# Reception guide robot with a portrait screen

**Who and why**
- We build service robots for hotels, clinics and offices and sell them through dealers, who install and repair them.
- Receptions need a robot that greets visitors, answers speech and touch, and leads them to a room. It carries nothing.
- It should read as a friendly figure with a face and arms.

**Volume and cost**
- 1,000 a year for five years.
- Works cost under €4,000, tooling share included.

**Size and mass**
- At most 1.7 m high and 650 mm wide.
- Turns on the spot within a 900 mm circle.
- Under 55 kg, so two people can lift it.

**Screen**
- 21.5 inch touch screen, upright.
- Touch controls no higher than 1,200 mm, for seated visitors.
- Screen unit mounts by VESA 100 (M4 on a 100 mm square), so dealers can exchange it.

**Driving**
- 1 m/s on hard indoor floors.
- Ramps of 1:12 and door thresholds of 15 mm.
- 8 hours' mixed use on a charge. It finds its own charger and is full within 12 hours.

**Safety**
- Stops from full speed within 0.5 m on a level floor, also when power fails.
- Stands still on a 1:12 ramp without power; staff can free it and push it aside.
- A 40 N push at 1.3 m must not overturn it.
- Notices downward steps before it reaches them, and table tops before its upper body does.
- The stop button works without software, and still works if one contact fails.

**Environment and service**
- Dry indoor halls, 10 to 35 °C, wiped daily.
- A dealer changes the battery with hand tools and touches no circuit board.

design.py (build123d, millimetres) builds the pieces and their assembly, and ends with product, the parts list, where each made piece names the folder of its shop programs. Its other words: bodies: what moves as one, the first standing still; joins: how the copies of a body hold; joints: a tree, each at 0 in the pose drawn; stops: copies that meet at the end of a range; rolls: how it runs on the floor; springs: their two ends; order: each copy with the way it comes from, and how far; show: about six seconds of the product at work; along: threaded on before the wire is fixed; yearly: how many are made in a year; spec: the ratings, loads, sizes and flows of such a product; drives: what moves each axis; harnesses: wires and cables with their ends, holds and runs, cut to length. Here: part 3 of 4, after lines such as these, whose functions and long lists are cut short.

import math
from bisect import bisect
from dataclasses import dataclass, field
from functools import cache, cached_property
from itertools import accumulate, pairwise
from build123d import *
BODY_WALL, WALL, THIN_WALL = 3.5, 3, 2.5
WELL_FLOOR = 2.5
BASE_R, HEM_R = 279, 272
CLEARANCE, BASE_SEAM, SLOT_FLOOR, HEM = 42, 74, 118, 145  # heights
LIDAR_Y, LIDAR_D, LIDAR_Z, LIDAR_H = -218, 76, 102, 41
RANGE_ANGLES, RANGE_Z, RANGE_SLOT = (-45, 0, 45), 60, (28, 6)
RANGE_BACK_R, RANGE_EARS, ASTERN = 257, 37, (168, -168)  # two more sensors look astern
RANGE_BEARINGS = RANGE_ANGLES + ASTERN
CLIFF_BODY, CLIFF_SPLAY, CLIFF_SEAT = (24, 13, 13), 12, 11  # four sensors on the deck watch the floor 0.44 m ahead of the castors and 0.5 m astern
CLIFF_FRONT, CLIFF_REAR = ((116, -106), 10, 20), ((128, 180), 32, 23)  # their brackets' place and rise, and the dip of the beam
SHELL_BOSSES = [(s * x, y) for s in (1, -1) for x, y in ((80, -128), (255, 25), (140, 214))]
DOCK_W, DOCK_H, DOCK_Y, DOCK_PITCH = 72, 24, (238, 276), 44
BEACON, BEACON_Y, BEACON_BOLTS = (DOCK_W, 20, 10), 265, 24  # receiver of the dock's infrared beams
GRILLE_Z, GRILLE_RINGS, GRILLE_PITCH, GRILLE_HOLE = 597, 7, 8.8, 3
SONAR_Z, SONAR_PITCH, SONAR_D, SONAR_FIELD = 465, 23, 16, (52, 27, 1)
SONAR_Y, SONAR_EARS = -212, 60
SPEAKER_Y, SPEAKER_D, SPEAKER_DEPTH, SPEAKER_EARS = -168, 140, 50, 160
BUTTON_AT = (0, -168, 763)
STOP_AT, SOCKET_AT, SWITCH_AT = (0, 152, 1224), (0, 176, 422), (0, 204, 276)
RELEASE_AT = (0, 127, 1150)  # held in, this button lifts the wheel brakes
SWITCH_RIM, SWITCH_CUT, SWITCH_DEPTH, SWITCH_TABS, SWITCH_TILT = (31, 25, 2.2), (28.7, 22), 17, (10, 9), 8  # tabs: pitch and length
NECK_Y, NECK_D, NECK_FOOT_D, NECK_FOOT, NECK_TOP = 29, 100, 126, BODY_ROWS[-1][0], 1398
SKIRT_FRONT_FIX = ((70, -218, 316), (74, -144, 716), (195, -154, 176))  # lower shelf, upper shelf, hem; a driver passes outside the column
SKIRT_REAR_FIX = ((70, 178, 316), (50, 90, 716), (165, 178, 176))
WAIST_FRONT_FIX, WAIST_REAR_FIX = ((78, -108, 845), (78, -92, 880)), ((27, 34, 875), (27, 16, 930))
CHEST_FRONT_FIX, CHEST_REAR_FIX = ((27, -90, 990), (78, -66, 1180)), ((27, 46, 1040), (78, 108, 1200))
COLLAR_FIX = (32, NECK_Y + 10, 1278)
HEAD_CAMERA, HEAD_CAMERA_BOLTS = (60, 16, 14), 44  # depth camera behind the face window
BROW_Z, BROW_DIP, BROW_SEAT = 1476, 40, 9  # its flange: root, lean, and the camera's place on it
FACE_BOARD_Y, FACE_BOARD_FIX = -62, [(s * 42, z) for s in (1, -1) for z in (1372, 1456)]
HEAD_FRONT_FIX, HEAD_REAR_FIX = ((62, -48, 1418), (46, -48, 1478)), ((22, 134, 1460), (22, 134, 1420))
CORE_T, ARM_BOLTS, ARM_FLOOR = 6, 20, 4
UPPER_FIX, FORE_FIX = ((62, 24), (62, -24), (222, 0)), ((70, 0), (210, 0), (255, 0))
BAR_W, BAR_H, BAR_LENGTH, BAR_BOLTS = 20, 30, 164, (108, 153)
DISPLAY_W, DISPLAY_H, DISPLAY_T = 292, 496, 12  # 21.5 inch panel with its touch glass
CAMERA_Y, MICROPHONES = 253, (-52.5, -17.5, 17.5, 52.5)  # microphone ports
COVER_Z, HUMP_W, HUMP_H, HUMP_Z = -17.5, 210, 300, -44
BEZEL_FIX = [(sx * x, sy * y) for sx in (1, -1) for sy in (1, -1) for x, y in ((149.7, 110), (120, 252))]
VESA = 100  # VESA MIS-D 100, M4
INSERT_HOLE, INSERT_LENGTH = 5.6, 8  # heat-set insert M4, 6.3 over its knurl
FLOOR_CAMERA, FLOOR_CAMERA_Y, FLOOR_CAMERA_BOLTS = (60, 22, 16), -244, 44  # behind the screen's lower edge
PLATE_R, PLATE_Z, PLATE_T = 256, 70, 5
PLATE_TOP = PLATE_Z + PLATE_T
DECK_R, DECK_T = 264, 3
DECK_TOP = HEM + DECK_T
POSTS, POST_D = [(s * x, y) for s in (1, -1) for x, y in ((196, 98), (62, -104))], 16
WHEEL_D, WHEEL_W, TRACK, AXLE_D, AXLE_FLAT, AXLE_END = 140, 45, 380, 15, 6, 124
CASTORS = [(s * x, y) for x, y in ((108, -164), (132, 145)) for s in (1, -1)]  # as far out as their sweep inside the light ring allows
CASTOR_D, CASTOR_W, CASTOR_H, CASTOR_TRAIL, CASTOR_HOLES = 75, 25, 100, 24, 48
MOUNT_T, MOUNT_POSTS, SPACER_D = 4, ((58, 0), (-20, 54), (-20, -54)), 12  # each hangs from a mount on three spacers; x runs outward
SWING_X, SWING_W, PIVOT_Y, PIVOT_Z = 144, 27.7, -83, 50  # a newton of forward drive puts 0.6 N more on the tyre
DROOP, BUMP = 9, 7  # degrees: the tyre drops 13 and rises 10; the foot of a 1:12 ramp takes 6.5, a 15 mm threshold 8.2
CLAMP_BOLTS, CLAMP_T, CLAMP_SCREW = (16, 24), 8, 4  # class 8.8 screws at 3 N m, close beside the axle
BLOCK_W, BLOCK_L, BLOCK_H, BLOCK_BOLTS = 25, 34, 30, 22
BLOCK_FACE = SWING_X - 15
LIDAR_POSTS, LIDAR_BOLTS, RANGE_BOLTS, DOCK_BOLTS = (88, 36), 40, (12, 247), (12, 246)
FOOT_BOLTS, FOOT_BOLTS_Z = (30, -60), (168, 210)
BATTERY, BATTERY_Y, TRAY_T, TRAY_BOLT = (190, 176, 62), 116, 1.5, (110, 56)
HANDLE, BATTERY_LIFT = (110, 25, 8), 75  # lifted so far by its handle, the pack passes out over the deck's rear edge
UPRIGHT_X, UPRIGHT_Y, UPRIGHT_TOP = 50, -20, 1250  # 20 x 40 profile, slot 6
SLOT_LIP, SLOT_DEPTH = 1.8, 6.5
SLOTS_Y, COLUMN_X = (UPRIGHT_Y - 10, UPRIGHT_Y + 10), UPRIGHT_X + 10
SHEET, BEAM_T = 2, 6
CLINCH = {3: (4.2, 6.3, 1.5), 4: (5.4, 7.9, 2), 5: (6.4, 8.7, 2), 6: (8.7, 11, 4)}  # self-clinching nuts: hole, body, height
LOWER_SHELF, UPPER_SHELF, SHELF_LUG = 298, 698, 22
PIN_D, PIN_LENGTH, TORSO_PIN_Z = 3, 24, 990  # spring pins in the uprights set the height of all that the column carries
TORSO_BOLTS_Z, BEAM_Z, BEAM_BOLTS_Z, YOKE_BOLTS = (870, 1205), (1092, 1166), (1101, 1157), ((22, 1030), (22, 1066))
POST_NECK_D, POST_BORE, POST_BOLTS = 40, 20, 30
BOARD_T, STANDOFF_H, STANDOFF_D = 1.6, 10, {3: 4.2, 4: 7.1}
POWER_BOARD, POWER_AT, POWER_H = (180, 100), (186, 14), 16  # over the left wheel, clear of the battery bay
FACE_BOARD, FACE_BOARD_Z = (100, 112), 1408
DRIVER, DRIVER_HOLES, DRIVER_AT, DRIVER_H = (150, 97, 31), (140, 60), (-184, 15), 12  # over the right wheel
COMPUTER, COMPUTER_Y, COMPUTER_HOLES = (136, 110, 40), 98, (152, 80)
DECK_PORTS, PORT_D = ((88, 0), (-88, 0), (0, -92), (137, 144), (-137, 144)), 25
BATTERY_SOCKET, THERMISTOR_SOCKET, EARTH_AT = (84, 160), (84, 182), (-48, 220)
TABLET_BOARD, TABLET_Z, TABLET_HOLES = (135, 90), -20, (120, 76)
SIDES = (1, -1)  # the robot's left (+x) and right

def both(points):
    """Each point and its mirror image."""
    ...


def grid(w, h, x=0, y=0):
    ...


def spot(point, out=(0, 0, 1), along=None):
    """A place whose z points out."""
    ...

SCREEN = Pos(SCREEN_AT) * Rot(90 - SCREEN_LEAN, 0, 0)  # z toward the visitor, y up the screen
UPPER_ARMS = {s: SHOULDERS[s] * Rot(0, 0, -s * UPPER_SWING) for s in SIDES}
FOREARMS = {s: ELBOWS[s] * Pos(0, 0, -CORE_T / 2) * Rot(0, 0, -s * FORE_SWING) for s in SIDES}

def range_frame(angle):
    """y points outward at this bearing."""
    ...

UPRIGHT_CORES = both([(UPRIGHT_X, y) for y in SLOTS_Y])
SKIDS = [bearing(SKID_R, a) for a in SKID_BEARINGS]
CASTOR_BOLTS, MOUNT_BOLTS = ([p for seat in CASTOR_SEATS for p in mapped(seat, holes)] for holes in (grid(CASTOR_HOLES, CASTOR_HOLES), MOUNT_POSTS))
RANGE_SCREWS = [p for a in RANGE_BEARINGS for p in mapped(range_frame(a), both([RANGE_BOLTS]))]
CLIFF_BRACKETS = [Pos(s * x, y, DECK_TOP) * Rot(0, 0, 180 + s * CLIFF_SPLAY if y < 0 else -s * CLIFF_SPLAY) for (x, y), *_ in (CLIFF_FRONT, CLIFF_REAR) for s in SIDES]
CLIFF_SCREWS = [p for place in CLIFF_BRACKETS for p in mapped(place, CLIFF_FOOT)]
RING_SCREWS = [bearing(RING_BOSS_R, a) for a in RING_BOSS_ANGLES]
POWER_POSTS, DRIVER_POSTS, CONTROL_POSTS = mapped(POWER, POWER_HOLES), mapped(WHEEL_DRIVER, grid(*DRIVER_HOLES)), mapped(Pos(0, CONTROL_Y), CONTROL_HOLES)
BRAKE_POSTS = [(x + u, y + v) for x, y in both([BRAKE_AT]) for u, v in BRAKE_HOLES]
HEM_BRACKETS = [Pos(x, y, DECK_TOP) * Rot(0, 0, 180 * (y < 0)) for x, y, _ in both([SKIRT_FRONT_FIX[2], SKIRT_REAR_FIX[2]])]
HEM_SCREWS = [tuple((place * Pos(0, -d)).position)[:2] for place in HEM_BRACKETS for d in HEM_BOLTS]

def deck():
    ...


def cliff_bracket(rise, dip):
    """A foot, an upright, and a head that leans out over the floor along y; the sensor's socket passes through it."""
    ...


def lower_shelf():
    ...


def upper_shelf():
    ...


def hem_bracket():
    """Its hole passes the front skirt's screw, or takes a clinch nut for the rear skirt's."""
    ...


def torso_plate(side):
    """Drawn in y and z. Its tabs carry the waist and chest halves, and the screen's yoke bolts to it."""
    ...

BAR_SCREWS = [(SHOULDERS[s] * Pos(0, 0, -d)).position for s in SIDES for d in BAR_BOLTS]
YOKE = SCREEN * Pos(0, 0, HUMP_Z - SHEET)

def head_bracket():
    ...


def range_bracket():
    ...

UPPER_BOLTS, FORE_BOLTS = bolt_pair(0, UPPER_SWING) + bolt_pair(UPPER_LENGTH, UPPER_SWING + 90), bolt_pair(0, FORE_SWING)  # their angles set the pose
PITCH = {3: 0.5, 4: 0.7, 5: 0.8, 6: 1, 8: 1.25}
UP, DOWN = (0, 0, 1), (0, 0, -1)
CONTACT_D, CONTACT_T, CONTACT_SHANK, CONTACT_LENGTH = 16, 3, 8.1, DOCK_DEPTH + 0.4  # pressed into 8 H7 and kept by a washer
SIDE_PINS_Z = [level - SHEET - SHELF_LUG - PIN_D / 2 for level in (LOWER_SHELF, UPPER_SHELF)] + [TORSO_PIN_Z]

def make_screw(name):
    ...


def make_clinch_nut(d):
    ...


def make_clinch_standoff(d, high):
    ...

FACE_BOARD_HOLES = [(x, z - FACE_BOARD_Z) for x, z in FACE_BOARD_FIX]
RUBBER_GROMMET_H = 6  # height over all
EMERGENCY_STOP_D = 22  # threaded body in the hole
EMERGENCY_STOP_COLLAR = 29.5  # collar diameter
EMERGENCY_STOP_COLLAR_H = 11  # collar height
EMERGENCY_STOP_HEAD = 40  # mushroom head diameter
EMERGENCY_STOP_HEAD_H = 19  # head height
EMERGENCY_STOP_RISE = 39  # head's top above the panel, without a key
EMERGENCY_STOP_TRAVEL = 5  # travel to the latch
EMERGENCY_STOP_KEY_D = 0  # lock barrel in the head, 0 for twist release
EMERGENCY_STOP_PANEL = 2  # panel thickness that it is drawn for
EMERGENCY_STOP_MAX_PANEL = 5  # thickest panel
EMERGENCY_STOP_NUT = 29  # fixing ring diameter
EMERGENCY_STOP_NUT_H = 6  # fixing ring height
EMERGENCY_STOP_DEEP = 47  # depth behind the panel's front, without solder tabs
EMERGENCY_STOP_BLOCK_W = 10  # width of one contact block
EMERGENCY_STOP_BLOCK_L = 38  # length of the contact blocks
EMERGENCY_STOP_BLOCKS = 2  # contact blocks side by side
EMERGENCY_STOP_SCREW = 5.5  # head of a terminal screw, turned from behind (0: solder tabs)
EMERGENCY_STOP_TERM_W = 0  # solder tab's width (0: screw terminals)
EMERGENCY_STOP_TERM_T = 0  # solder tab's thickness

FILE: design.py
EMERGENCY_STOP_TERM_L = 0  # solder tab's length


def make_emergency_stop_body():
    with BuildPart() as body:
        Cylinder(EMERGENCY_STOP_COLLAR / 2, EMERGENCY_STOP_COLLAR_H, align=(Align.CENTER, Align.CENTER, Align.MIN))
        fillet(body.edges().group_by(Axis.Z)[-1], 1.2)
        Cylinder(EMERGENCY_STOP_D / 2, EMERGENCY_STOP_MAX_PANEL + EMERGENCY_STOP_NUT_H + 2, rotation=(180, 0, 0), align=(Align.CENTER, Align.CENTER, Align.MIN))
        with Locations((0, 0, EMERGENCY_STOP_COLLAR_H)):
            Cylinder(0.41 * EMERGENCY_STOP_D + 0.15, 2 * EMERGENCY_STOP_TRAVEL + 2, mode=Mode.SUBTRACT)  # the head's stem slides here
    return body.part


def make_emergency_stop_head():
    with BuildPart() as head:
        with Locations((0, 0, EMERGENCY_STOP_RISE - EMERGENCY_STOP_HEAD_H / 2)):
            Cylinder(EMERGENCY_STOP_HEAD / 2, EMERGENCY_STOP_HEAD_H)
        fillet(head.edges().group_by(Axis.Z)[-1], 0.5 * EMERGENCY_STOP_HEAD_H)
        fillet(head.edges().group_by(Axis.Z)[0], 1.5)
        with Locations((0, 0, EMERGENCY_STOP_COLLAR_H - 0.8)):
            Cylinder(0.41 * EMERGENCY_STOP_D, EMERGENCY_STOP_RISE - EMERGENCY_STOP_COLLAR_H - 2, align=(Align.CENTER, Align.CENTER, Align.MIN))
        if EMERGENCY_STOP_KEY_D:
            with Locations((0, 0, EMERGENCY_STOP_RISE - 1)):
                Cylinder(EMERGENCY_STOP_KEY_D / 2, 5, align=(Align.CENTER, Align.CENTER, Align.MIN))
            with Locations((0, 0, EMERGENCY_STOP_RISE + 4)):
                Box(2, 0.55 * EMERGENCY_STOP_KEY_D, 6, mode=Mode.SUBTRACT)  # keyway
        else:
            with BuildSketch(Plane.XY.offset(EMERGENCY_STOP_RISE)):  # arrows that show the way to turn
                for a in (0, 120, 240):
                    SlotArc(CenterArc((0, 0), 0.19 * EMERGENCY_STOP_HEAD, a, 60), 0.035 * EMERGENCY_STOP_HEAD)
                    with Locations(Location((0.19 * EMERGENCY_STOP_HEAD * math.cos(math.radians(a)), 0.19 * EMERGENCY_STOP_HEAD * math.sin(math.radians(a)), 0), (0, 0, a + 30))):
                        RegularPolygon(0.07 * EMERGENCY_STOP_HEAD, 3)
            extrude(amount=-0.7, mode=Mode.SUBTRACT)
    return head.part


def make_emergency_stop_nut():
    with BuildPart() as nut:
        with Locations((0, 0, -EMERGENCY_STOP_PANEL - EMERGENCY_STOP_NUT_H / 2)):
            Cylinder(EMERGENCY_STOP_NUT / 2, EMERGENCY_STOP_NUT_H)
            with PolarLocations(EMERGENCY_STOP_NUT / 2, 12):
                Cylinder(0.05 * EMERGENCY_STOP_NUT, EMERGENCY_STOP_NUT_H, mode=Mode.SUBTRACT)
            Cylinder(EMERGENCY_STOP_D / 2, EMERGENCY_STOP_NUT_H, mode=Mode.SUBTRACT)
    return nut.part

def make_emergency_stop_contacts():
    top = -EMERGENCY_STOP_MAX_PANEL - EMERGENCY_STOP_NUT_H - 2
    with BuildPart() as contacts:
        with Locations((0, 0, top - 3)):
            Box(EMERGENCY_STOP_COLLAR, EMERGENCY_STOP_COLLAR, 6)  # coupling on the body's end
        fillet(contacts.edges().filter_by(Axis.Z), 2)
        with Locations((0, 0, (top - 6 - EMERGENCY_STOP_DEEP) / 2)):
            with GridLocations(EMERGENCY_STOP_BLOCK_W, 0, EMERGENCY_STOP_BLOCKS, 1):
                Box(EMERGENCY_STOP_BLOCK_W - 0.3, EMERGENCY_STOP_BLOCK_L, EMERGENCY_STOP_DEEP + top - 6)
        if EMERGENCY_STOP_SCREW:
            with GridLocations(EMERGENCY_STOP_BLOCK_W, EMERGENCY_STOP_BLOCK_L, EMERGENCY_STOP_BLOCKS, 2):
                with Locations((0, 0, 8 - EMERGENCY_STOP_DEEP)):
                    Box(4.5, 12, 4.5, mode=Mode.SUBTRACT)  # the wire goes in at the block's end
            with GridLocations(EMERGENCY_STOP_BLOCK_W, EMERGENCY_STOP_BLOCK_L - 10, EMERGENCY_STOP_BLOCKS, 2):
                with Locations((0, 0, -EMERGENCY_STOP_DEEP)):
                    Cylinder(EMERGENCY_STOP_SCREW / 2 + 0.5, 6, mode=Mode.SUBTRACT)
                with Locations((0, 0, 2.2 - EMERGENCY_STOP_DEEP)):
                    Cylinder(EMERGENCY_STOP_SCREW / 2, 2.4)  # terminal screw, sunk
                with Locations((0, 0, 1 - EMERGENCY_STOP_DEEP)):
                    Box(EMERGENCY_STOP_SCREW, 1, 1.6, mode=Mode.SUBTRACT)
        else:
            with Locations((0, 0, -EMERGENCY_STOP_DEEP - EMERGENCY_STOP_TERM_L / 2)):
                with GridLocations(EMERGENCY_STOP_BLOCK_W, EMERGENCY_STOP_BLOCK_L - 1.6 * EMERGENCY_STOP_TERM_W, EMERGENCY_STOP_BLOCKS, 2):
                    Box(EMERGENCY_STOP_TERM_W, EMERGENCY_STOP_TERM_T, EMERGENCY_STOP_TERM_L)
    return contacts.part


PILLAR_M = 3  # both threads, major diameter
PILLAR_PITCH = 0.5  # thread pitch
PILLAR_L = 25  # length of the hexagon, the height that it gives
PILLAR_STUD = 6  # stud length
PILLAR_AF = 5.5  # width across flats
PILLAR_DEPTH = 6  # female thread depth


def make_pillar_standoff():
    up, down = (Align.CENTER, Align.CENTER, Align.MIN), (Align.CENTER, Align.CENTER, Align.MAX)
    with BuildPart() as standoff:
        Cylinder(0.59 * PILLAR_AF, PILLAR_L, align=up)
        chamfer(standoff.edges().filter_by(GeomType.CIRCLE), 0.08 * PILLAR_AF)  # turned ends, which cut the hexagon's corners
        with BuildSketch():
            RegularPolygon(PILLAR_AF / 2, 6, major_radius=False, rotation=30)
        extrude(amount=PILLAR_L, mode=Mode.INTERSECT)
        with Locations((0, 0, PILLAR_L)):
            Cylinder(PILLAR_M / 2, PILLAR_DEPTH, align=down, mode=Mode.SUBTRACT)  # female thread, at its major diameter
        Cylinder(PILLAR_M / 2 - 0.65 * PILLAR_PITCH, 1.5 * PILLAR_PITCH, align=down)  # undercut
        with Locations((0, 0, -1.5 * PILLAR_PITCH)):
            Cylinder(PILLAR_M / 2, PILLAR_STUD - 1.5 * PILLAR_PITCH, align=down)  # stud
        chamfer(standoff.edges().group_by(Axis.Z)[0], 0.6 * PILLAR_PITCH)
    return standoff.part


SHOULDER_SCREW_D = 10  # shoulder diameter, h8
SHOULDER_SCREW_L = 40  # shoulder length, +0.25 / 0
SHOULDER_SCREW_M = 8  # thread, major diameter
SHOULDER_SCREW_PITCH = 1.25  # thread pitch
SHOULDER_SCREW_B = 13  # thread length below the shoulder, neck included
SHOULDER_SCREW_NECK = 6.25  # neck diameter between thread and shoulder
SHOULDER_SCREW_NECKW = 2.8  # neck length, without thread
SHOULDER_SCREW_RELIEF = 2  # grinding relief under the head, where the shoulder doesn't guide
SHOULDER_SCREW_HEAD = 16  # head diameter
SHOULDER_SCREW_K = 7  # head height
SHOULDER_SCREW_HEX = 5  # hexagon socket, across flats
SHOULDER_SCREW_SOCKET = 4.2  # socket depth


def make_shoulder_screw_screw():
    down = (Align.CENTER, Align.CENTER, Align.MAX)
    with BuildPart() as screw:
        with Locations((0, 0, SHOULDER_SCREW_L + SHOULDER_SCREW_K)):
            Cylinder(SHOULDER_SCREW_HEAD / 2, SHOULDER_SCREW_K, align=down)
        chamfer(screw.edges().group_by(Axis.Z)[-1], 0.04 * SHOULDER_SCREW_HEAD)
        with BuildSketch(Plane.XY.offset(SHOULDER_SCREW_L + SHOULDER_SCREW_K)):
            RegularPolygon(SHOULDER_SCREW_HEX / 2, 6, major_radius=False)
        extrude(amount=-SHOULDER_SCREW_SOCKET, mode=Mode.SUBTRACT)
        with Locations((0, 0, SHOULDER_SCREW_L)):
            Cylinder(0.47 * SHOULDER_SCREW_D, SHOULDER_SCREW_RELIEF, align=down)
        with Locations((0, 0, SHOULDER_SCREW_L - SHOULDER_SCREW_RELIEF)):
            Cylinder(SHOULDER_SCREW_D / 2, SHOULDER_SCREW_L - SHOULDER_SCREW_RELIEF, align=down)  # the ground shoulder
        chamfer(screw.edges().group_by(Axis.Z)[0], 0.03 * SHOULDER_SCREW_D)
        Cylinder(SHOULDER_SCREW_NECK / 2, SHOULDER_SCREW_NECKW, align=down)
        with Locations((0, 0, -SHOULDER_SCREW_NECKW)):
            Cylinder(SHOULDER_SCREW_M / 2, SHOULDER_SCREW_B - SHOULDER_SCREW_NECKW, align=down)  # the thread, at its major diameter
        chamfer(screw.edges().group_by(Axis.Z)[0], 0.6 * SHOULDER_SCREW_PITCH)
    return screw.part


THUMB_SCREW_D = 5  # thread diameter, major
THUMB_SCREW_PITCH = 0.8  # thread pitch, coarse
THUMB_SCREW_L = 10  # length under the head or collar
THUMB_SCREW_HEAD = 20  # head diameter
THUMB_SCREW_K = 4  # height of the knurled disc
THUMB_SCREW_H = 11.5  # height over the seat, with the collar
THUMB_SCREW_COLLAR = 10  # collar diameter; hidden in the disc in the low form
THUMB_SCREW_N = 57  # grooves of the knurl


def make_thumb_screw_screw():
    top = (Align.CENTER, Align.CENTER, Align.MAX)
    with BuildPart() as screw:
        with Locations((0, 0, THUMB_SCREW_H)):
            Cylinder(THUMB_SCREW_HEAD / 2, THUMB_SCREW_K, align=top)
        chamfer(screw.edges(), THUMB_SCREW_K * 0.12)
        with Locations((0, 0, THUMB_SCREW_H - THUMB_SCREW_K / 2)), PolarLocations(THUMB_SCREW_HEAD / 2, THUMB_SCREW_N):
            Box(0.6, 0.6, THUMB_SCREW_K, rotation=(0, 0, 45), mode=Mode.SUBTRACT)  # straight knurl
        with Locations((0, 0, THUMB_SCREW_H - THUMB_SCREW_K / 2)):
            Cylinder(THUMB_SCREW_COLLAR / 2, THUMB_SCREW_H - THUMB_SCREW_K / 2, align=top)
        Cylinder(THUMB_SCREW_D / 2, THUMB_SCREW_L, align=top)
        chamfer(screw.faces().sort_by(Axis.Z)[0].edges(), THUMB_SCREW_PITCH * 0.6)
    return screw.part


# ---------------------------------------------------------------- where the copies go
FRONT, BACK = (0, -1, 0), (0, 1, 0)
OVER = Rot(180, 0, 0)


def above(points, z):
    return [Pos(x, y, z) for x, y in points]


def below(points, z):
    return [Pos(x, y, z) * OVER for x, y in points]


def sideways(x):
    """For pieces that are drawn in y and z."""
    return spot((x, 0, 0), (1, 0, 0), BACK)


def on_tip(sheet, seat):
    """A place on the outer face of a bracket's last flange, seat from its bend."""
    blank, t = sheet
    return blank.tip(t) * Pos(0, seat) * Rot(0, 180, 0)


def column_sides(z):
    return [spot((s * COLUMN_X, y, z), (s, 0, 0), UP) for s in SIDES for y in SLOTS_Y]


WHEELS = [spot((s * TRACK / 2, 0, WHEEL_D / 2), (s, 0, 0), DOWN) for s in SIDES]
BLOCKS = [Pos(s * (BLOCK_FACE - BLOCK_W / 2), PIVOT_Y, PLATE_Z) * Rot(0, 0, 90 - 90 * s) * OVER for s in SIDES]
SPRINGS = both([(SWING_X, 0)])
SWIVELS = [Pos(x, y, CASTOR_H) * Rot(0, 0, -90) for x, y in CASTORS]
RANGERS = [range_frame(a) * spot((0, RANGE_BACK_R, RANGE_Z), BACK, (-1, 0, 0)) for a in RANGE_BEARINGS]
CLIFFS = [place * on_tip(cliff_bracket(*(CLIFF_FRONT if place.position.Y < 0 else CLIFF_REAR)[1:]), CLIFF_SEAT) for place in CLIFF_BRACKETS]
BROW = Pos(0, 0, NECK_TOP) * on_tip(head_bracket(), BROW_SEAT)
CONTACTS = [spot((s * DOCK_PITCH / 2, DOCK_Y[1], PLATE_TOP + DOCK_H / 2), BACK) for s in SIDES]
BUTTON, SONAR, SPEAKER = (spot(p, FRONT, (1, 0, 0)) for p in (BUTTON_AT, (0, SONAR_Y, SONAR_Z), (0, SPEAKER_Y, GRILLE_Z)))
STOP, RELEASE, SOCKET, SWITCH = (spot(p, BACK, (1, 0, 0)) for p in (STOP_AT, RELEASE_AT, SOCKET_AT, SWITCH_AT))
ROCKER = SWITCH * Pos(0, 0, SWITCH_RIM[2] / 2) * Rot(0, SWITCH_TILT, 0)  # switched on
FACE = spot((0, FACE_BOARD_Y + BOARD_T, FACE_BOARD_Z), FRONT, (1, 0, 0))
CAMERA, MICROPHONE = (SCREEN * Rot(0, 0, a) * Pos(0, CAMERA_Y, -THIN_WALL) for a in (0, 180))
LEFT, RIGHT, INNER_X = (1, 0, 0), (-1, 0, 0), UPRIGHT_X - 10
TIE_MOUNTS = {name: (on, spot(at, out, Vector(along).cross(Vector(out)))) for on, out, mounts in (  # on each face: what a mount holds, its place, and the way the wires run
    ("Base plate-1", UP, [(name, (x, y, PLATE_TOP), along) for name, x, y, along in (
        ("front sensors", 14, -145, BACK), ("range1", -66, -212, (3, 2, 0)), ("range3", 66, -212, (-3, 2, 0)), ("dock", 72, 222, LEFT), ("rear sensors", -72, 222, RIGHT))]),
    ("Deck-1", UP, [(name, (x, y, DECK_TOP), along) for name, x, y, along in (
        ("dock on deck", 124, 80, FRONT), ("left cliff", 112, 52, FRONT), ("rear sensors on deck", -118, 60, FRONT), ("drive supply", 0, 13, RIGHT))]),
    ("Upright-1", LEFT, [("control link", (COLUMN_X, UPRIGHT_Y, 256), FRONT)]),
    ("Upright-1", FRONT, [("right brake", (UPRIGHT_X, UPRIGHT_Y - 20, 236), RIGHT)]),
    ("Upright-1", RIGHT, [("sound", (INNER_X, UPRIGHT_Y, 915), UP)]),
    ("Upright-2", RIGHT, [("rear sensors on column", (-COLUMN_X, UPRIGHT_Y, 256), FRONT)]),
    ("Upright-2", BACK, [(name, (-UPRIGHT_X, UPRIGHT_Y + 20, z), RIGHT) for name, z in (("left phases", 215), ("left encoder", 238))]),
    ("Upright-2", LEFT, [(name, (-INNER_X, UPRIGHT_Y, z), UP) for name, z in (("network", 900), ("face 7", 960), ("face 8", 1080), ("face 9", 1195))]),
    ("Lower shelf-1", DOWN, [(name, (x, y, LOWER_SHELF), along) for name, x, y, along in (("charger", 130, 70, BACK), ("column power", 125, 18, RIGHT), ("battery", 75, 115, RIGHT))]),
    ("Loudspeaker-1", BACK, [("front skirt", (-35, SPEAKER_Y + SPEAKER_DEPTH, GRILLE_Z), DOWN)])) for name, at, along in mounts}
COLUMN_PINS = ([spot((s * (UPRIGHT_X - 10), UPRIGHT_Y, z), (s, 0, 0)) for z in SIDE_PINS_Z for s in SIDES]
               + [spot((s * UPRIGHT_X, UPRIGHT_Y + 20 + BEAM_T - PIN_LENGTH, sum(BEAM_Z) / 2), BACK) for s in SIDES])
BATTERY_TOP = PLATE_TOP + TRAY_T + BATTERY[2]
STANDOFFS = {"Board standoff": (3, STANDOFF_H, CONTROL_POSTS + BRAKE_POSTS), "Power board standoff": (3, POWER_H, POWER_POSTS), "Driver standoff": (4, DRIVER_H, DRIVER_POSTS)}
RANGE_BRACKETS = [range_frame(a) * Pos(0, 0, PLATE_Z - SHEET) for a in RANGE_BEARINGS]
WITH_NUTS = {"Deck-1": (deck(), Pos(0, 0, HEM)),
             "Lower shelf-1": (lower_shelf(), Pos(0, 0, LOWER_SHELF)), "Upper shelf-1": (upper_shelf(), Pos(0, 0, UPPER_SHELF)),
             "Left torso plate-1": (torso_plate(1), sideways(COLUMN_X)), "Right torso plate-1": (torso_plate(-1), sideways(-COLUMN_X - SHEET)),
             "Head bracket-1": (head_bracket(), Pos(0, 0, NECK_TOP)), **{f"Range bracket-{k}": (range_bracket(), p) for k, p in enumerate(RANGE_BRACKETS, 1)},
             **{f"{name} cliff bracket-{k}": (cliff_bracket(*sizes[1:]), CLIFF_BRACKETS[first + k - 1])
                for name, sizes, first in (("Front", CLIFF_FRONT, 0), ("Rear", CLIFF_REAR, 2)) for k in (1, 2)},
             **{f"Hem bracket-{k}": (hem_bracket(), HEM_BRACKETS[k - 1]) for k in (3, 4)}}
NUTS = {size: [(sheet, place * at) for sheet, ((blank, t), place) in WITH_NUTS.items() for d, at in blank.nut_places(t) if d == size] for size in CLINCH}
CORE_FLIP = {1: Pos(0, 0, -CORE_T / 2), -1: OVER * Pos(0, 0, -CORE_T / 2)}  # the right arm takes the same cores, turned over
ON_COLUMN = {  # points on the uprights' faces that have a slot nut behind them, and the sheet that is clamped there
    "Foot screw": ([spot((x, UPRIGHT_Y - 20, z), FRONT, UP) for x, z in both([(UPRIGHT_X, z) for z in FOOT_BOLTS_Z])], DECK_T),
    "Lower shelf screw": (column_sides(LOWER_SHELF - SHEET - 13), SHEET),
    "Upper shelf screw": (column_sides(UPPER_SHELF - SHEET - 13), SHEET),
    "Beam screw": ([spot((x, UPRIGHT_Y + 20, z), BACK, UP) for x, z in both([(UPRIGHT_X, z) for z in BEAM_BOLTS_Z])], BEAM_T),
    "Torso plate screw": ([p for z in TORSO_BOLTS_Z for p in column_sides(z)], SHEET)}
SLOT_NUTS = sorted((p * Pos(0, 0, -SLOT_LIP) for places, _ in ON_COLUMN.values() for p in places), key=lambda p: round(p.position.Z))
SCREWS = {  # what each kind is, and where its copies sit; M5 and larger go in with medium threadlocker
    **{name: ("ISO7380 M5x12" if t == BEAM_T else "ISO7380 M5x8", [p * Pos(0, 0, t) for p in places]) for name, (places, t) in ON_COLUMN.items()},
    "Castor screw": ("ISO7380 M5x8", below(CASTOR_BOLTS, CASTOR_H - 3)),
    "Castor mount screw": ("ISO7380 M6x35", above(MOUNT_BOLTS, CASTOR_H + MOUNT_T)),
    "Skid screw": ("ISO7380 M6x25", above(SKIDS, PLATE_TOP)),
    "Post screw": ("ISO7380 M6x16", below(POSTS, PLATE_Z)),
    "Deck screw": ("ISO7380 M6x16", above(POSTS, DECK_TOP)),
    "Pivot block screw": ("ISO4762 M5x35", [p * Pos(0, s * BLOCK_BOLTS / 2, BLOCK_H) for p in BLOCKS for s in SIDES]),
    "Axle clamp screw": (f"ISO4762 M{CLAMP_SCREW}x20", below([p for s in SIDES for p in grid(*CLAMP_BOLTS, s * SWING_X)], WHEEL_D / 2 - AXLE_FLAT - CLAMP_T)),
    "Tray screw": ("ISO7380 M5x8", above(both([TRAY_BOLT]), PLATE_TOP + TRAY_T)),
    "Dock block screw": ("ISO4762 M5x30", above(both([DOCK_BOLTS]), PLATE_TOP + DOCK_H)),
    "Terminal screw": ("ISO7045 M4x8", [p * Pos(0, 0, -CONTACT_LENGTH - 1.6) * OVER for p in CONTACTS]),
    "Earth screw": ("ISO7045 M4x6", above([EARTH_AT], PLATE_TOP + 0.8)),  # its seat is masked from the powder
    "Lidar screw": ("ISO7045 M3x6", below(grid(LIDAR_BOLTS, LIDAR_BOLTS, 0, LIDAR_Y), LIDAR_Z - SHEET)),
    "Lidar plate screw": ("ISO7045 M3x6", above(grid(*LIDAR_POSTS, 0, LIDAR_Y), LIDAR_Z)),
    "Range bracket screw": ("ISO7045 M3x6", below(RANGE_SCREWS, PLATE_Z - SHEET)),
    "Range sensor screw": ("ISO7045 M3x6", [p * Pos(s * RANGE_EARS / 2, 0, 2) for p in RANGERS for s in SIDES]),
    "Cliff bracket screw": ("ISO7045 M3x6", above(CLIFF_SCREWS, DECK_TOP + SHEET)),
    "Cliff sensor screw": ("ISO7045 M3x6", [p * Pos(s * RANGE_EARS / 2, 0, 2) for p in CLIFFS for s in SIDES]),
    "Head camera screw": ("ISO7045 M3x6", [BROW * p for p in below(both([(HEAD_CAMERA_BOLTS / 2, 0)]), -SHEET)]),
    "Beacon screw": ("TAPPING 2.9x9.5", above(both([(BEACON_BOLTS / 2, BEACON_Y)]), PLATE_TOP + DOCK_H + 2)),
    "Floor camera screw": ("ISO7045 M3x8", [SCREEN * p for p in above(both([(FLOOR_CAMERA_BOLTS / 2, FLOOR_CAMERA_Y)]), COVER_Z)]),
    "Hem bracket screw": ("ISO7045 M4x6", above(HEM_SCREWS, DECK_TOP + SHEET)),
    "Lower ring screw": ("ISO7045 M4x6", below(RING_SCREWS, PLATE_Z - WELL_FLOOR)),
    "Foot deck screw": ("ISO4762 M5x10", above(both([FOOT_BOLTS]), DECK_TOP + DECK_T)),
    "Base shell screw": ("TAPPING 4.2x13", above(SHELL_BOSSES, DECK_TOP)),
    "Upright screw": ("ISO4762 M5x16", below(UPRIGHT_CORES, PLATE_Z)),
    "Neck plate screw": ("ISO4762 M5x16", above(UPRIGHT_CORES, UPRIGHT_TOP + DECK_T)),
    "Neck post screw": ("ISO4762 M4x12", below(both([(POST_BOLTS / 2, NECK_Y)]), UPRIGHT_TOP)),
    "Head bracket screw": ("ISO4762 M4x16", above(both([(POST_BOLTS / 2, NECK_Y)]), NECK_TOP + SHEET)),
    "Board screw": ("ISO7045 M3x6", above(CONTROL_POSTS + BRAKE_POSTS, HEM + STANDOFF_H + BOARD_T) + above(POWER_POSTS, HEM + POWER_H + BOARD_T)),
    "Driver screw": ("ISO7045 M4x8", above(DRIVER_POSTS, HEM + DRIVER_H + 3)),
    "Computer screw": ("ISO7045 M4x8", above(grid(*COMPUTER_HOLES, 0, COMPUTER_Y), LOWER_SHELF + SHEET + 3)),
    **{f"{name} front screw": ("TAPPING 4.2x13", [spot((x, y + SHEET, z), BACK) for x, y, z in both(fixings)])
       for name, fixings in (("Skirt", SKIRT_FRONT_FIX), ("Waist", WAIST_FRONT_FIX), ("Chest", CHEST_FRONT_FIX), ("Head", HEAD_FRONT_FIX))},
    **{f"{name} rear screw": ("ISO7045 M4x8", [spot((x, y + WELL_FLOOR, z), BACK) for x, y, z in both(fixings)])
       for name, fixings in (("Skirt", SKIRT_REAR_FIX), ("Waist", WAIST_REAR_FIX), ("Chest", CHEST_REAR_FIX), ("Head", HEAD_REAR_FIX))},
    "Collar screw": ("ISO7045 M3x8", above(both([COLLAR_FIX[:2]]), COLLAR_FIX[2] + WELL_FLOOR)),
    "Loudspeaker screw": ("TAPPING 4.2x13", [SPEAKER * p for p in below(both([(SPEAKER_EARS / 2, 0)]), -3)]),
    "Sonar screw": ("TAPPING 2.9x9.5", [SONAR * p for p in below(both([(SONAR_EARS / 2, 0)]), -2)]),
    "Face board screw": ("TAPPING 2.9x9.5", [FACE * p for p in below(FACE_BOARD_HOLES, 0)]),
    "Android board screw": ("ISO7045 M3x6", [SCREEN * p for p in below(grid(*TABLET_HOLES), TABLET_Z - BOARD_T)]),
    "Screen cover screw": ("TAPPING 2.9x9.5", [SCREEN * p for p in below(BEZEL_FIX, COVER_Z - THIN_WALL)]),
    "VESA screw": ("ISO7045 M4x8", [YOKE * p for p in below(grid(VESA, VESA), 0)]),
    "Yoke screw": ("ISO7380 M5x8", [spot((s * (COLUMN_X + 2 * SHEET), y, z), (s, 0, 0)) for s in SIDES for y, z in YOKE_BOLTS]),
    "Shoulder bar screw": ("ISO4762 M5x25", [spot(p + (0, BAR_W / 2, 0), BACK) for p in BAR_SCREWS]),
    "Upper core screw": ("ISO7380 M5x16", [UPPER_ARMS[s] * Pos(x, s * y, CORE_T / 2) for s in SIDES for x, y in UPPER_BOLTS]),
    "Forearm core screw": ("ISO7380 M5x16", [FOREARMS[s] * Pos(x, s * y, -CORE_T / 2) * OVER for s in SIDES for x, y in FORE_BOLTS]),
    "Upper arm screw": ("TAPPING 4.2x19", [UPPER_ARMS[s] * p for s in SIDES for p in below(UPPER_FIX, -CORE_T / 2 - ARM_FLOOR)]),
    "Forearm screw": ("TAPPING 4.2x19", [FOREARMS[s] * p for s in SIDES for p in below(FORE_FIX, -CORE_T / 2 - ARM_FLOOR)])}


def copies(piece, places):
    return [place * piece for place in places]


def clinch_nuts(size):
    return copies(make_clinch_nut(size), [place for _, place in NUTS[size]])


def standoffs(name):
    d, high, points = STANDOFFS[name]
    return copies(make_clinch_standoff(d, high), above(points, HEM))


def screws(name):
    return copies(make_screw(SCREWS[name][0]), SCREWS[name][1])


# ---------------------------------------------------------------- pieces, order of assembly, joints
def made(material, finish, *names):
    return {name: {"folder": name.lower().replace(" ", "_"), "material": material, "finish": finish} for name in names}


def bought(what, material, finish, grams, *threads):
    return {"bought": what, "material": material, "finish": finish, "grams": grams, **({"threads": list(threads)} if threads else {})}


def thread(d, z0, z1, male=False, pitch=None, at=(0, 0)):
    return {"male": male, "d": d, "pitch": pitch or PITCH[d], "from": [*at, z0], "to": [*at, z1]}


WHITE, GREY = "#f2f2f4 paint", "#77777d paint"
HUB_MOTOR = "brushless hub servo motor 5.5 inch, 24 V 150 W, 4 N m, with spring-applied brake 2.5 N m, two sealed ball bearings, Hall sensors and 1024-line encoder"
CASTOR = "swivel castor, top plate 60 x 60, 75 x 25 rubber, 100 high, 60 kg"
STOP_BUTTON = "emergency stop button 22 mm, 40 mm head, twist release, 2 NC"
PUSH_BUTTON = "panel push button 19 mm, momentary, flush, 5 A"
MAIN_SWITCH = "rectangular rocker switch 31 x 25, cut-out 28.5 x 22, 1-pole, 16 A at 30 V DC"
DISPLAY = "21.5 inch LCD with capacitive touch glass, 1920 x 1080, 12 V 18 W"
PIECES = {
    **made("ABS", WHITE, "Lower ring", "Base shell", "Skirt front", "Skirt rear", "Left side panel", "Right side panel", "Chest front", "Chest rear", "Head front",
           "Head rear", "Upper arm inner", "Upper arm outer", "Forearm inner", "Forearm outer", "Bezel", "Screen cover"),
    **made("ABS", GREY, "Waist front", "Waist rear", "Upper arm panel", "Forearm panel"),
    **made("ABS", "#3c3c44 paint", "Collar"),
    **made("ABS", "#c9cacd paint", "Neck"),
    **made("PC", "#0b0d10 plastic", "Face window"),  # smoked, and clear to infrared
    **made("PC", "#e0202a plastic", "Face light"),  # light-diffusing
    **made("PC", "#2a35e8 plastic", "Left ear light", "Right ear light"),
    **made("mild steel S235", "black paint", "Base plate"),
    **made("mild steel S235", "white paint", "Deck"),
    **made("mild steel S235", "zinc steel", "Column foot", "Shoulder beam", "Neck plate", "Axle clamp", "Castor mount"),
    **made("steel DC01", "zinc steel", "Left torso plate", "Right torso plate", "Left screen bracket", "Right screen bracket",
           "Battery tray", "Battery strap", "Hem bracket"),
    **made("aluminium 5052-H32", "aluminium", "Lower shelf", "Upper shelf", "Head bracket", "Lidar plate", "Range bracket", "Front cliff bracket", "Rear cliff bracket"),
    **made("aluminium 6061-T6", "aluminium", "Deck post", "Neck post", "Shoulder bar", "Pivot block", "Swing arm", "Upper arm core", "Forearm core"),
    **made("aluminium 6061-T6", "polished aluminium", "Elbow spacer"),
    **made("aluminium 6063-T6", "aluminium", "Upright"),
    **made("acetal (POM)", "black plastic", "Dock block", "Skid"),
    **made("brass C360", "nickel", "Dock contact"),
    **made("spring steel", "blackened steel", "Wheel spring"),
    **made("foam", "black foam", "Battery pad", "Display pad"),
    **made("FR4", "green plastic", "Power board", "Control board", "Brake board", "Face board"),
    "Hub motor stator": bought(HUB_MOTOR, "steel", "steel", 1950),
    "Hub motor wheel": bought(HUB_MOTOR, "aluminium", "black rubber", 1500),
    "Castor plate": bought(CASTOR, "zinc steel", "zinc steel", 86),
    "Castor fork": bought(CASTOR, "zinc steel", "zinc steel", 125),
    "Castor wheel": bought(CASTOR, "rubber", "black rubber", 90),
    "Castor spacer": bought("aluminium round spacer M6 x 25, plain, outside 12", "aluminium", "aluminium", 5.5),
    "Strap screw": bought("knurled thumb screw M5 x 10, with collar, head 20 x 11.5", "stainless steel 303", "stainless steel", 15.4, thread(5, 0, -10, True)),
    "Pivot screw": bought("shoulder screw 10 x 40, M8, ISO 7379, 12.9", "alloy steel 12.9", "blackened steel", 38.9, thread(8, -2.8, -13, True)),
    "Pivot bush": bought("flanged plain bush 10 x 12 x 10, flange 18, plastic", "filled pa6 with solid lubricant", "dark grey plastic", 0.7),
    "Buffer": bought("rubber bump stop 20 x 15, one stud M6 x 10", "rubber", "black rubber", 12, thread(6, 0, -10, True)),
    "Droop pad": {"bought": "FOOT 12x3"},
    "Battery": bought("lithium-ion battery pack 7S 25.9 V 26 Ah, 56 cells, with protection board, thermistor and webbing handle", "PVC", "blue plastic", 4300),
    "Motor driver": bought("two-channel servo driver for hub motors, 24 V 2 x 15 A, RS-485", "aluminium", "black paint", 430),
    "Computer": bought("fanless navigation computer with inertial sensor and wireless, 12 V 12 W", "aluminium", "dark grey paint", 750),
    "Lidar": bought("single-line lidar 905 nm, 20 m, USB 5 V 2 W", "PC", "black plastic", 190, *(thread(3, 0, 7, at=p) for p in grid(LIDAR_BOLTS, LIDAR_BOLTS))),
    **{name: bought("male-female hexagon standoff M3 x 25 + 6, 5.5 across flats, brass", "brass", "brass", 5.57, thread(3, -0.75, -6, True), thread(3, 25, 19))
       for name in ("Lidar standoff", "Collar standoff")},
    "Range sensor": bought("infrared time-of-flight range sensor 1 to 80 cm, analogue output, 5 V 0.15 W", "ABS", "black plastic", 4),
    "Cliff sensor": bought("infrared time-of-flight cliff sensor, 3 degree beam, switching at 68 cm, 100 Hz, 5 V 0.15 W", "ABS", "black plastic", 4),
    "Beacon receiver": bought("infrared docking beacon receiver, two eyes, 38 kHz, 5 V 0.02 W", "ABS", "black plastic", 12),
    "Floor camera": bought("time-of-flight depth camera 0.2 to 2.5 m, 70 x 45 degrees, USB 5 V 1 W", "ABS", "black plastic", 25,
                           *(thread(3, 0, -7, at=p) for p in both([(FLOOR_CAMERA_BOLTS / 2, 0)]))),
    "Head camera": bought("time-of-flight depth camera 0.2 to 4 m, 70 x 50 degrees, USB 5 V 1.5 W", "ABS", "black plastic", 25,
                          *(thread(3, 0, 6, at=p) for p in both([(HEAD_CAMERA_BOLTS / 2, 0)]))),
    "Main switch housing": bought(MAIN_SWITCH, "pa66", "black plastic", 9.4),
    "Main switch rocker": bought(MAIN_SWITCH, "pa66", "black plastic", 3.1),
    "Sonar": bought("ultrasonic range module 40 kHz, 5 V 0.1 W", "ABS", "black plastic", 10),
    "Light strip": bought("blue LED strip in a diffuser sleeve, side-bending, self-adhesive, 12 V 6 W", "silicone", "#2a35e8 plastic", 60),
    "Loudspeaker": bought("full-range loudspeaker 4 inch in a closed box, 4 ohm, 15 W", "ABS", "black plastic", 450),
    **{f"{name} button {part}": entry for name in ("Power", "Release") for part, entry in (
        ("body", bought(PUSH_BUTTON, "stainless steel 304", "dark grey paint", 21.6, thread(19, 0, -16, True, 1))),
        ("cap", bought(PUSH_BUTTON, "stainless steel 304", "stainless steel", 3.6)),
        ("nut", bought(PUSH_BUTTON, "nickel brass", "nickel", 4.2, thread(19, -2, -5, pitch=1))))},
    "Stop button body": bought(STOP_BUTTON, "pa6", "yellow plastic", 14, thread(22, -13, -0.5, True, 1.5)),
    "Stop button head": bought(STOP_BUTTON, "pa6", "red plastic", 14),
    "Stop button contacts": bought(STOP_BUTTON, "pa6", "grey plastic", 28),
    "Stop button nut": bought(STOP_BUTTON, "pa6", "grey plastic", 4, thread(22, -8, -2, pitch=1.5)),
    "Charging socket": bought("DC barrel socket, panel 5.5 x 2.5, M12, 30 V 5 A", "pa6", "black plastic", 3, thread(12, -14, 0, True, 1)),
    "Charging socket nut": bought("panel nut M12 x 1", "brass", "nickel", 1.4, thread(12, -WALL, -WALL - 3, pitch=1)),
    "Display": bought(DISPLAY, "steel", "zinc steel", 2500, *(thread(3, TABLET_Z, -THIN_WALL - DISPLAY_T, at=p) for p in grid(*TABLET_HOLES))),
    "Touch glass": bought(DISPLAY, "glass", "#9fc6f2 plastic", 580),
    "Android board": bought("Android display computer with LVDS output and audio amplifier, 12 V 10 W", "FR4", "green plastic", 130),
    "Camera": bought("USB camera module 5 MP, 60 x 7, 5 V 0.7 W", "FR4", "black plastic", 4),
    "Microphone array": bought("USB array of four microphones, 120 x 7, 5 V 0.3 W", "FR4", "green plastic", 7),
    "Ear lamp": bought("blue LED backlight tile 26 x 68, 5 V 0.2 W", "acrylic", "white plastic", 4),
    "Slot nut": bought("T-slot nut for 20 profile, slot 6, M5, with sprung ball, steel", "mild steel", "zinc steel", 3.8, thread(5, 0.9, -3.9)),
    "Deck grommet": bought("rubber grommet for a 25 mm hole, 25 x 19, 3 mm panel", "rubber", "black rubber", 3),
    "Panel grommet": bought("rubber grommet for a 12 mm hole, 12 x 8, 2 mm panel", "rubber", "black rubber", 0.95) | {"flexible": True},
    "Tie mount": bought("self-adhesive cable tie mount 19 x 19", "pa6", "white plastic", 0.8),
    **{name: {"bought": f"STANDOFF M{d}x{high}"} for name, (d, high, _) in STANDOFFS.items()},
    **{f"Clinch nut M{d}": {"bought": f"CLINCH M{d}"} for d in CLINCH},
    "Castor washer": {"bought": "ISO7089 M5"},
    "Terminal washer": {"bought": "ISO7089 M4"},
    "Column pin": bought("slotted spring pin ISO 8752 3 x 24, heavy duty", "spring steel", "blackened steel", 0.8),
    "Insert": bought("knurled heat-set insert M4 x 8, 6.3 across, for a 5.6 hole", "brass", "brass", 1.1, thread(4, 0, -INSERT_LENGTH)),
    **{name: {"bought": kind} for name, (kind, _) in SCREWS.items()}}


def named(piece, *numbers):
    return [f"{piece}-{k}" for k in numbers]


def every(piece, count):
    return named(piece, *range(1, count + 1))


def put(what, way=None, travel=60, **more):
    return {"put": [what] if isinstance(what, str) else what, **({"from": [round(v, 5) for v in way], "travel": travel} if way else {}), **more}


def out_of(place, sign=1):
    return tuple(Plane(place).z_dir * sign)


def drive_in(name, part=1, of=1):
    """Steps that drive these screws, or one of several equal shares of them, each along its own axis."""
    kind, places = SCREWS[name]
    ways, share = {}, len(places) // of
    for k in range((part - 1) * share, part * share):
        ways.setdefault(tuple(round(v, 5) + 0.0 for v in out_of(places[k])), []).append(f"{name}-{k + 1}")
    return [put(names, way, float(kind.split("x")[1]) + 2) for way, names in ways.items()]


def group(name, steps, way, travel):
    return [{"group": name, "steps": steps}, put("@" + name, way, travel)]


def clinched(sheet):
    """Steps that lay a sheet piece down and press its nuts in."""
    return [put(sheet), *(put(f"Clinch nut M{d}-{k}", out_of(place), 5) for d in NUTS for k, (host, place) in enumerate(NUTS[d], 1) if host == sheet)]


def stuck_on(host, travel=20):
    """Steps that stick its tie mounts on a piece."""
    return [put(f"Tie mount-{k}", out_of(place), travel) for k, (on, place) in enumerate(TIE_MOUNTS.values(), 1) if on == host]


def cliff_unit(k):
    bracket = f"Front cliff bracket-{k}" if k < 3 else f"Rear cliff bracket-{k - 2}"
    return group(f"cliff sensor {k}", [*clinched(bracket), put(f"Cliff sensor-{k}", out_of(CLIFFS[k - 1]), 20), *drive_in("Cliff sensor screw", k, 4)], UP, 60)


HANDS = ((1, 1, "left"), (2, -1, "right"))

def drive_unit(k, s, hand):
    return group(f"{hand} drive", [
        put(f"Swing arm-{k}"), put(f"Pivot bush-{2 * k - 1}", (1, 0, 0), 12), put(f"Pivot bush-{2 * k}", (-1, 0, 0), 12), put(f"Buffer-{k}", UP, 15),
        put([f"Hub motor stator-{k}", f"Hub motor wheel-{k}"], DOWN, 130), put(f"Axle clamp-{k}", DOWN), *drive_in("Axle clamp screw", k, 2)],
        UP, 150) + [put(f"Pivot screw-{k}", (s, 0, 0), 60)]


def arm(k, s, hand):
    upper, fore = UPPER_ARMS[s], FOREARMS[s]
    return group(f"{hand} arm", [
        put(f"Elbow spacer-{k}"), put(f"Forearm outer-{k}", out_of(fore, -1)), put(f"Forearm core-{k}", out_of(fore, -1)), *drive_in("Forearm core screw", k, 2),
        put(f"Forearm inner-{k}", out_of(fore, -1)), *drive_in("Forearm screw", k, 2), put(f"Forearm panel-{k}", out_of(fore)),
        put(f"Upper arm inner-{k}", out_of(fore)), put(f"Upper arm core-{k}", out_of(upper)), put(f"Shoulder bar-{k}", out_of(upper, -1), 100),
        *drive_in("Upper core screw", k, 2), put(f"Upper arm outer-{k}", out_of(upper)), *drive_in("Upper arm screw", k, 2),
        put(f"Upper arm panel-{k}", out_of(upper))], out_of(upper), 160)


def slot_nuts(first, last):
    return put(named("Slot nut", *range(first, last + 1)), UP, UPRIGHT_TOP + 10 - round(SLOT_NUTS[first - 1].position.Z))


def side_pins(first):
    return [put(f"Column pin-{first + k - 1}", (s, 0, 0), 25) for k, s, _ in HANDS]


BEHIND = out_of(SCREEN, -1)
DECK_STANDOFFS = [name for piece, (*_, points) in STANDOFFS.items() for name in every(piece, len(points))]
ORDER = [
    put("Base plate-1"), *stuck_on("Base plate-1"), put(every("Castor spacer", len(MOUNT_BOLTS)), UP), put(every("Castor mount", 4), UP),
    *drive_in("Castor mount screw"), put(every("Skid", len(SKIDS)), DOWN), *drive_in("Skid screw"),
    *(put([f"Castor plate-{k}", f"Castor fork-{k}", f"Castor wheel-{k}"], DOWN) for k in range(1, 5)), put(every("Castor washer", 16), DOWN, 8), *drive_in("Castor screw"),
    put(every("Deck post", 4), UP), *drive_in("Post screw"), put(every("Droop pad", 2), UP),
    put(every("Pivot block", 2), DOWN), *drive_in("Pivot block screw"), *(step for hand in HANDS for step in drive_unit(*hand)),
    *group("dock", [put("Dock block-1"), put(every("Dock contact", 2), BACK), put("Beacon receiver-1", UP), *drive_in("Beacon screw")], UP, 80),
    *drive_in("Dock block screw"), put(every("Terminal washer", 2), FRONT, 8), *drive_in("Terminal screw"), *drive_in("Earth screw"),  # with their rings
    put("Battery tray-1", UP, 90), *drive_in("Tray screw"),
    put(every("Lidar standoff", 4), UP), *group("lidar", [put("Lidar plate-1"), put("Lidar-1", UP), *drive_in("Lidar screw")], UP, 60), *drive_in("Lidar plate screw"),
    *(step for k in range(1, 6) for step in group(f"range bracket {k}", clinched(f"Range bracket-{k}"), DOWN, 60)), *drive_in("Range bracket screw"),
    *(put(f"Range sensor-{k + 1}", out_of(p)) for k, p in enumerate(RANGERS)), *drive_in("Range sensor screw"),
    *group("lower ring", [put("Lower ring-1"), put("Light strip-1", DOWN)], DOWN, 90), *drive_in("Lower ring screw"),
    put("Base shell-1", UP, 90), put(every("Wheel spring", 2), UP),
    *group("deck", [*clinched("Deck-1"), put(DECK_STANDOFFS, DOWN, 20), put(named("Buffer", 3, 4, 5, 6), DOWN, 15),
                    put(every("Deck grommet", len(DECK_PORTS)), UP, 10)], UP, 60),
    *drive_in("Deck screw"), *drive_in("Base shell screw"), *stuck_on("Deck-1"), put(every("Hem bracket", 2), UP),
    *(step for k in (3, 4) for step in group(f"hem bracket {k}", clinched(f"Hem bracket-{k}"), UP, 60)), *drive_in("Hem bracket screw"),
    *(step for k in range(1, 5) for step in cliff_unit(k)), *drive_in("Cliff bracket screw"),
    put(["Power board-1", "Control board-1", *every("Brake board", 2), "Motor driver-1"], UP), *drive_in("Board screw"), *drive_in("Driver screw"),
    put(every("Upright", 2), UP, 120), *drive_in("Upright screw"), slot_nuts(1, 2), slot_nuts(3, 4), put("Column foot-1", UP),
    *drive_in("Foot deck screw"), *drive_in("Foot screw"),
    *stuck_on("Upright-1"), *stuck_on("Upright-2"), slot_nuts(5, 8), *side_pins(1),
    *group("lower shelf", [*clinched("Lower shelf-1"), put(named("Panel grommet", 1, 3), (1, 0, 0), RUBBER_GROMMET_H), put(named("Panel grommet", 2, 4), (-1, 0, 0), RUBBER_GROMMET_H),
                           *stuck_on("Lower shelf-1", 60), put(["Main switch housing-1", "Main switch rocker-1"], BACK), put("Computer-1", UP), *drive_in("Computer screw")], UP, 1000),
    *drive_in("Lower shelf screw"), slot_nuts(9, 12), *side_pins(3),
    *group("upper shelf", [*clinched("Upper shelf-1"), put(named("Panel grommet", 5, 7), (1, 0, 0), RUBBER_GROMMET_H), put(named("Panel grommet", 6, 8), (-1, 0, 0), RUBBER_GROMMET_H)], UP, 600),
    *drive_in("Upper shelf screw"), slot_nuts(13, 18), slot_nuts(19, 24), *side_pins(5), put(named("Column pin", 7, 8), BACK, 25),
    put("Shoulder beam-1", BACK), *drive_in("Beam screw"),
    *(step for _, s, hand in HANDS for step in group(f"{hand} torso plate", clinched(f"{hand.title()} torso plate-1"), (s, 0, 0), 60)), *drive_in("Torso plate screw"),
    *group("neck", [put("Neck plate-1"), put("Neck post-1", UP), *drive_in("Neck post screw")], UP, 40), *drive_in("Neck plate screw"),
    put(every("Collar standoff", 2), UP), put("Left side panel-1", (1, 0, 0), 140), put("Right side panel-1", (-1, 0, 0), 140),
    *group("front skirt", [put("Skirt front-1"), put("Loudspeaker-1", BACK, 200), *drive_in("Loudspeaker screw"), put("Sonar-1", BACK, 240), *drive_in("Sonar screw"),
                           *stuck_on("Loudspeaker-1", 200), put(["Power button body-1", "Power button cap-1"], FRONT), put("Power button nut-1", BACK)], FRONT, 300), *drive_in("Skirt front screw"),
    put("Waist front-1", FRONT, 160), *drive_in("Waist front screw"), put("Chest front-1", FRONT, 200), *drive_in("Chest front screw"),
    put("Collar-1", UP, 220), *drive_in("Collar screw"),
    {"group": "screen cover", "steps": [put("Screen cover-1"), put(every("Insert", 4), BEHIND, 12), put("Floor camera-1", BEHIND), *drive_in("Floor camera screw")]},
    *group("screen", [put("Bezel-1"), put(["Display-1", "Touch glass-1"], BEHIND), put(["Camera-1", "Microphone array-1"], BEHIND), put(every("Display pad", 2), BEHIND),
                      put("Android board-1", BEHIND), *drive_in("Android board screw"), put("@screen cover", BEHIND),
                      *drive_in("Screen cover screw"), put(["Left screen bracket-1", "Right screen bracket-1"], BEHIND), *drive_in("VESA screw")], FRONT, 200), *drive_in("Yoke screw"),
    *(step for hand in HANDS for step in arm(*hand)), *drive_in("Shoulder bar screw"),
    put("Neck-1", UP, 100), *group("head bracket", [*clinched("Head bracket-1"), put("Head camera-1", out_of(BROW), 20), *drive_in("Head camera screw")], UP, 60),
    *drive_in("Head bracket screw"),
    *group("face", [put("Head front-1"), put("Face window-1", FRONT), put("Face light-1", BACK, 120), put("Face board-1", BACK, 100), *drive_in("Face board screw")], FRONT, 120),
    *drive_in("Head front screw"),
    *group("back of the head", [put("Head rear-1"), put("Left ear light-1", (-1, 0, 0), 20), put("Right ear light-1", (1, 0, 0), 20),
                                put("Ear lamp-1", (-1, 0, 0), 20), put("Ear lamp-2", (1, 0, 0), 20)], BACK, 140), *drive_in("Head rear screw"),
    *group("back", [put("Chest rear-1"), put(["Stop button body-1", "Stop button head-1"], BACK), put("Stop button nut-1", FRONT),
                    put("Stop button contacts-1", FRONT), put(["Release button body-1", "Release button cap-1"], BACK), put("Release button nut-1", FRONT)], BACK, 200),
    *drive_in("Chest rear screw"), put("Waist rear-1", BACK, 200), *drive_in("Waist rear screw"),
    put("Battery-1", path=[(0, 0, BATTERY_LIFT), (0, BASE_R, 0)]),  # last in and first out: only the rear skirt covers it
    {"group": "battery strap", "steps": [put("Battery strap-1"), put(every("Battery pad", 2), DOWN)]},
    put("@battery strap", path=[(0, 0, BATTERY_LIFT), (0, BASE_R, 0)]), put(every("Strap screw", 2), UP, 12),
    *group("rear skirt", [put("Skirt rear-1"), put("Charging socket-1", BACK), put("Charging socket nut-1", FRONT)], BACK, 300), *drive_in("Skirt rear screw")]

BODIES = {"frame": ["Base plate-1"], "stop button": ["Stop button head-1"], "power button": ["Power button cap-1"], "release button": ["Release button cap-1"],
          "main switch": ["Main switch rocker-1"]}
JOINTS = []
for k, s, hand in HANDS:
    BODIES[f"{hand} swing arm"] = [f"Swing arm-{k}", f"Axle clamp-{k}", f"Hub motor stator-{k}", f"Buffer-{k}", *named("Pivot bush", 2 * k - 1, 2 * k),
                                   *named("Axle clamp screw", *range(4 * k - 3, 4 * k + 1))]
    BODIES[f"{hand} wheel"] = [f"Hub motor wheel-{k}"]
    JOINTS += [{"name": f"{hand} suspension", "type": "hinge", "on": "frame", "moves": f"{hand} swing arm", "at": [s * SWING_X, PIVOT_Y, PIVOT_Z], "axis": [1, 0, 0],
                "range": [-DROOP, BUMP], "holds_by": "load"},  # the floor holds it against its spring; below 0 the wheel is in a dip
               {"name": f"{hand} wheel", "type": "hinge", "on": f"{hand} swing arm", "moves": f"{hand} wheel", "at": [s * TRACK / 2, 0, WHEEL_D / 2], "axis": [1, 0, 0]}]
for k, (x, y) in enumerate(CASTORS, 1):
    BODIES.update({f"castor fork {k}": [f"Castor fork-{k}"], f"castor wheel {k}": [f"Castor wheel-{k}"]})
    JOINTS += [{"name": f"castor swivel {k}", "type": "hinge", "on": "frame", "moves": f"castor fork {k}", "at": [x, y, CASTOR_H - 8], "axis": [0, 0, 1]},
               {"name": f"castor wheel {k}", "type": "hinge", "on": f"castor fork {k}", "moves": f"castor wheel {k}", "at": [x, y + CASTOR_TRAIL, CASTOR_D / 2], "axis": [1, 0, 0]}]
JOINTS += [{"name": "stop button", "type": "slide", "on": "frame", "moves": "stop button", "at": STOP_AT, "axis": FRONT, "range": [0, 5]},  # it latches, and a twist frees it
           {"name": "power button", "type": "slide", "on": "frame", "moves": "power button", "at": BUTTON_AT, "axis": BACK, "range": [0, 2.5]},
           {"name": "release button", "type": "slide", "on": "frame", "moves": "release button", "at": RELEASE_AT, "axis": FRONT, "range": [0, 2.5]},
           {"name": "main switch", "type": "hinge", "on": "frame", "moves": "main switch", "at": tuple(ROCKER.position), "axis": UP, "range": [0, 2 * SWITCH_TILT]}]
JOINS = [  # light strip, pads and tie mounts stick by their own adhesive backs
    ["Light strip-1", "Lower ring-1", "glue"], ["Face window-1", "Head front-1", "glue"], ["Face light-1", "Head front-1", "glue"],
    ["Camera-1", "Bezel-1", "glue"], ["Microphone array-1", "Bezel-1", "glue"],
    *([f"Tie mount-{k}", on, "glue"] for k, (on, _) in enumerate(TIE_MOUNTS.values(), 1)),
    *([f"Panel grommet-{k}", "Lower shelf-1" if k < 5 else "Upper shelf-1", "snap"] for k in range(1, 9)), ["Main switch housing-1", "Lower shelf-1", "snap"],
    *([f"Column pin-{k}", f"Upright-{2 - k % 2}", "press"] for k in range(1, 9)),
    *([name, "Deck-1", "press"] for name in DECK_STANDOFFS),  # clinched, as are the nuts
    *([f"Clinch nut M{d}-{k}", sheet, "press"] for d in NUTS for k, (sheet, _) in enumerate(NUTS[d], 1)),
    *([name, "Screen cover-1", "press"] for name in every("Insert", 4)),  # knurled and set hot
    *(join for k, s, hand in HANDS for join in (
        [f"Upper arm panel-{k}", f"Upper arm outer-{k}", "glue"], [f"Forearm panel-{k}", f"Forearm outer-{k}", "glue"],
        [f"{hand.title()} ear light-1", "Head rear-1", "glue"], [f"Ear lamp-{k}", f"{hand.title()} ear light-1", "glue"], [f"Battery pad-{k}", "Battery strap-1", "glue"],
        [f"Droop pad-{k}", "Base plate-1", "glue"], [f"Display pad-{k}", "Display-1", "glue"], [f"Dock contact-{k}", "Dock block-1", "press"],
        *([name, f"Swing arm-{k}", "press"] for name in named("Pivot bush", 2 * k - 1, 2 * k)),
        *([f"{hand.title()} side panel-1", name, "press"] for name in named("Panel grommet", k, k + 2, k + 4, k + 6))))]
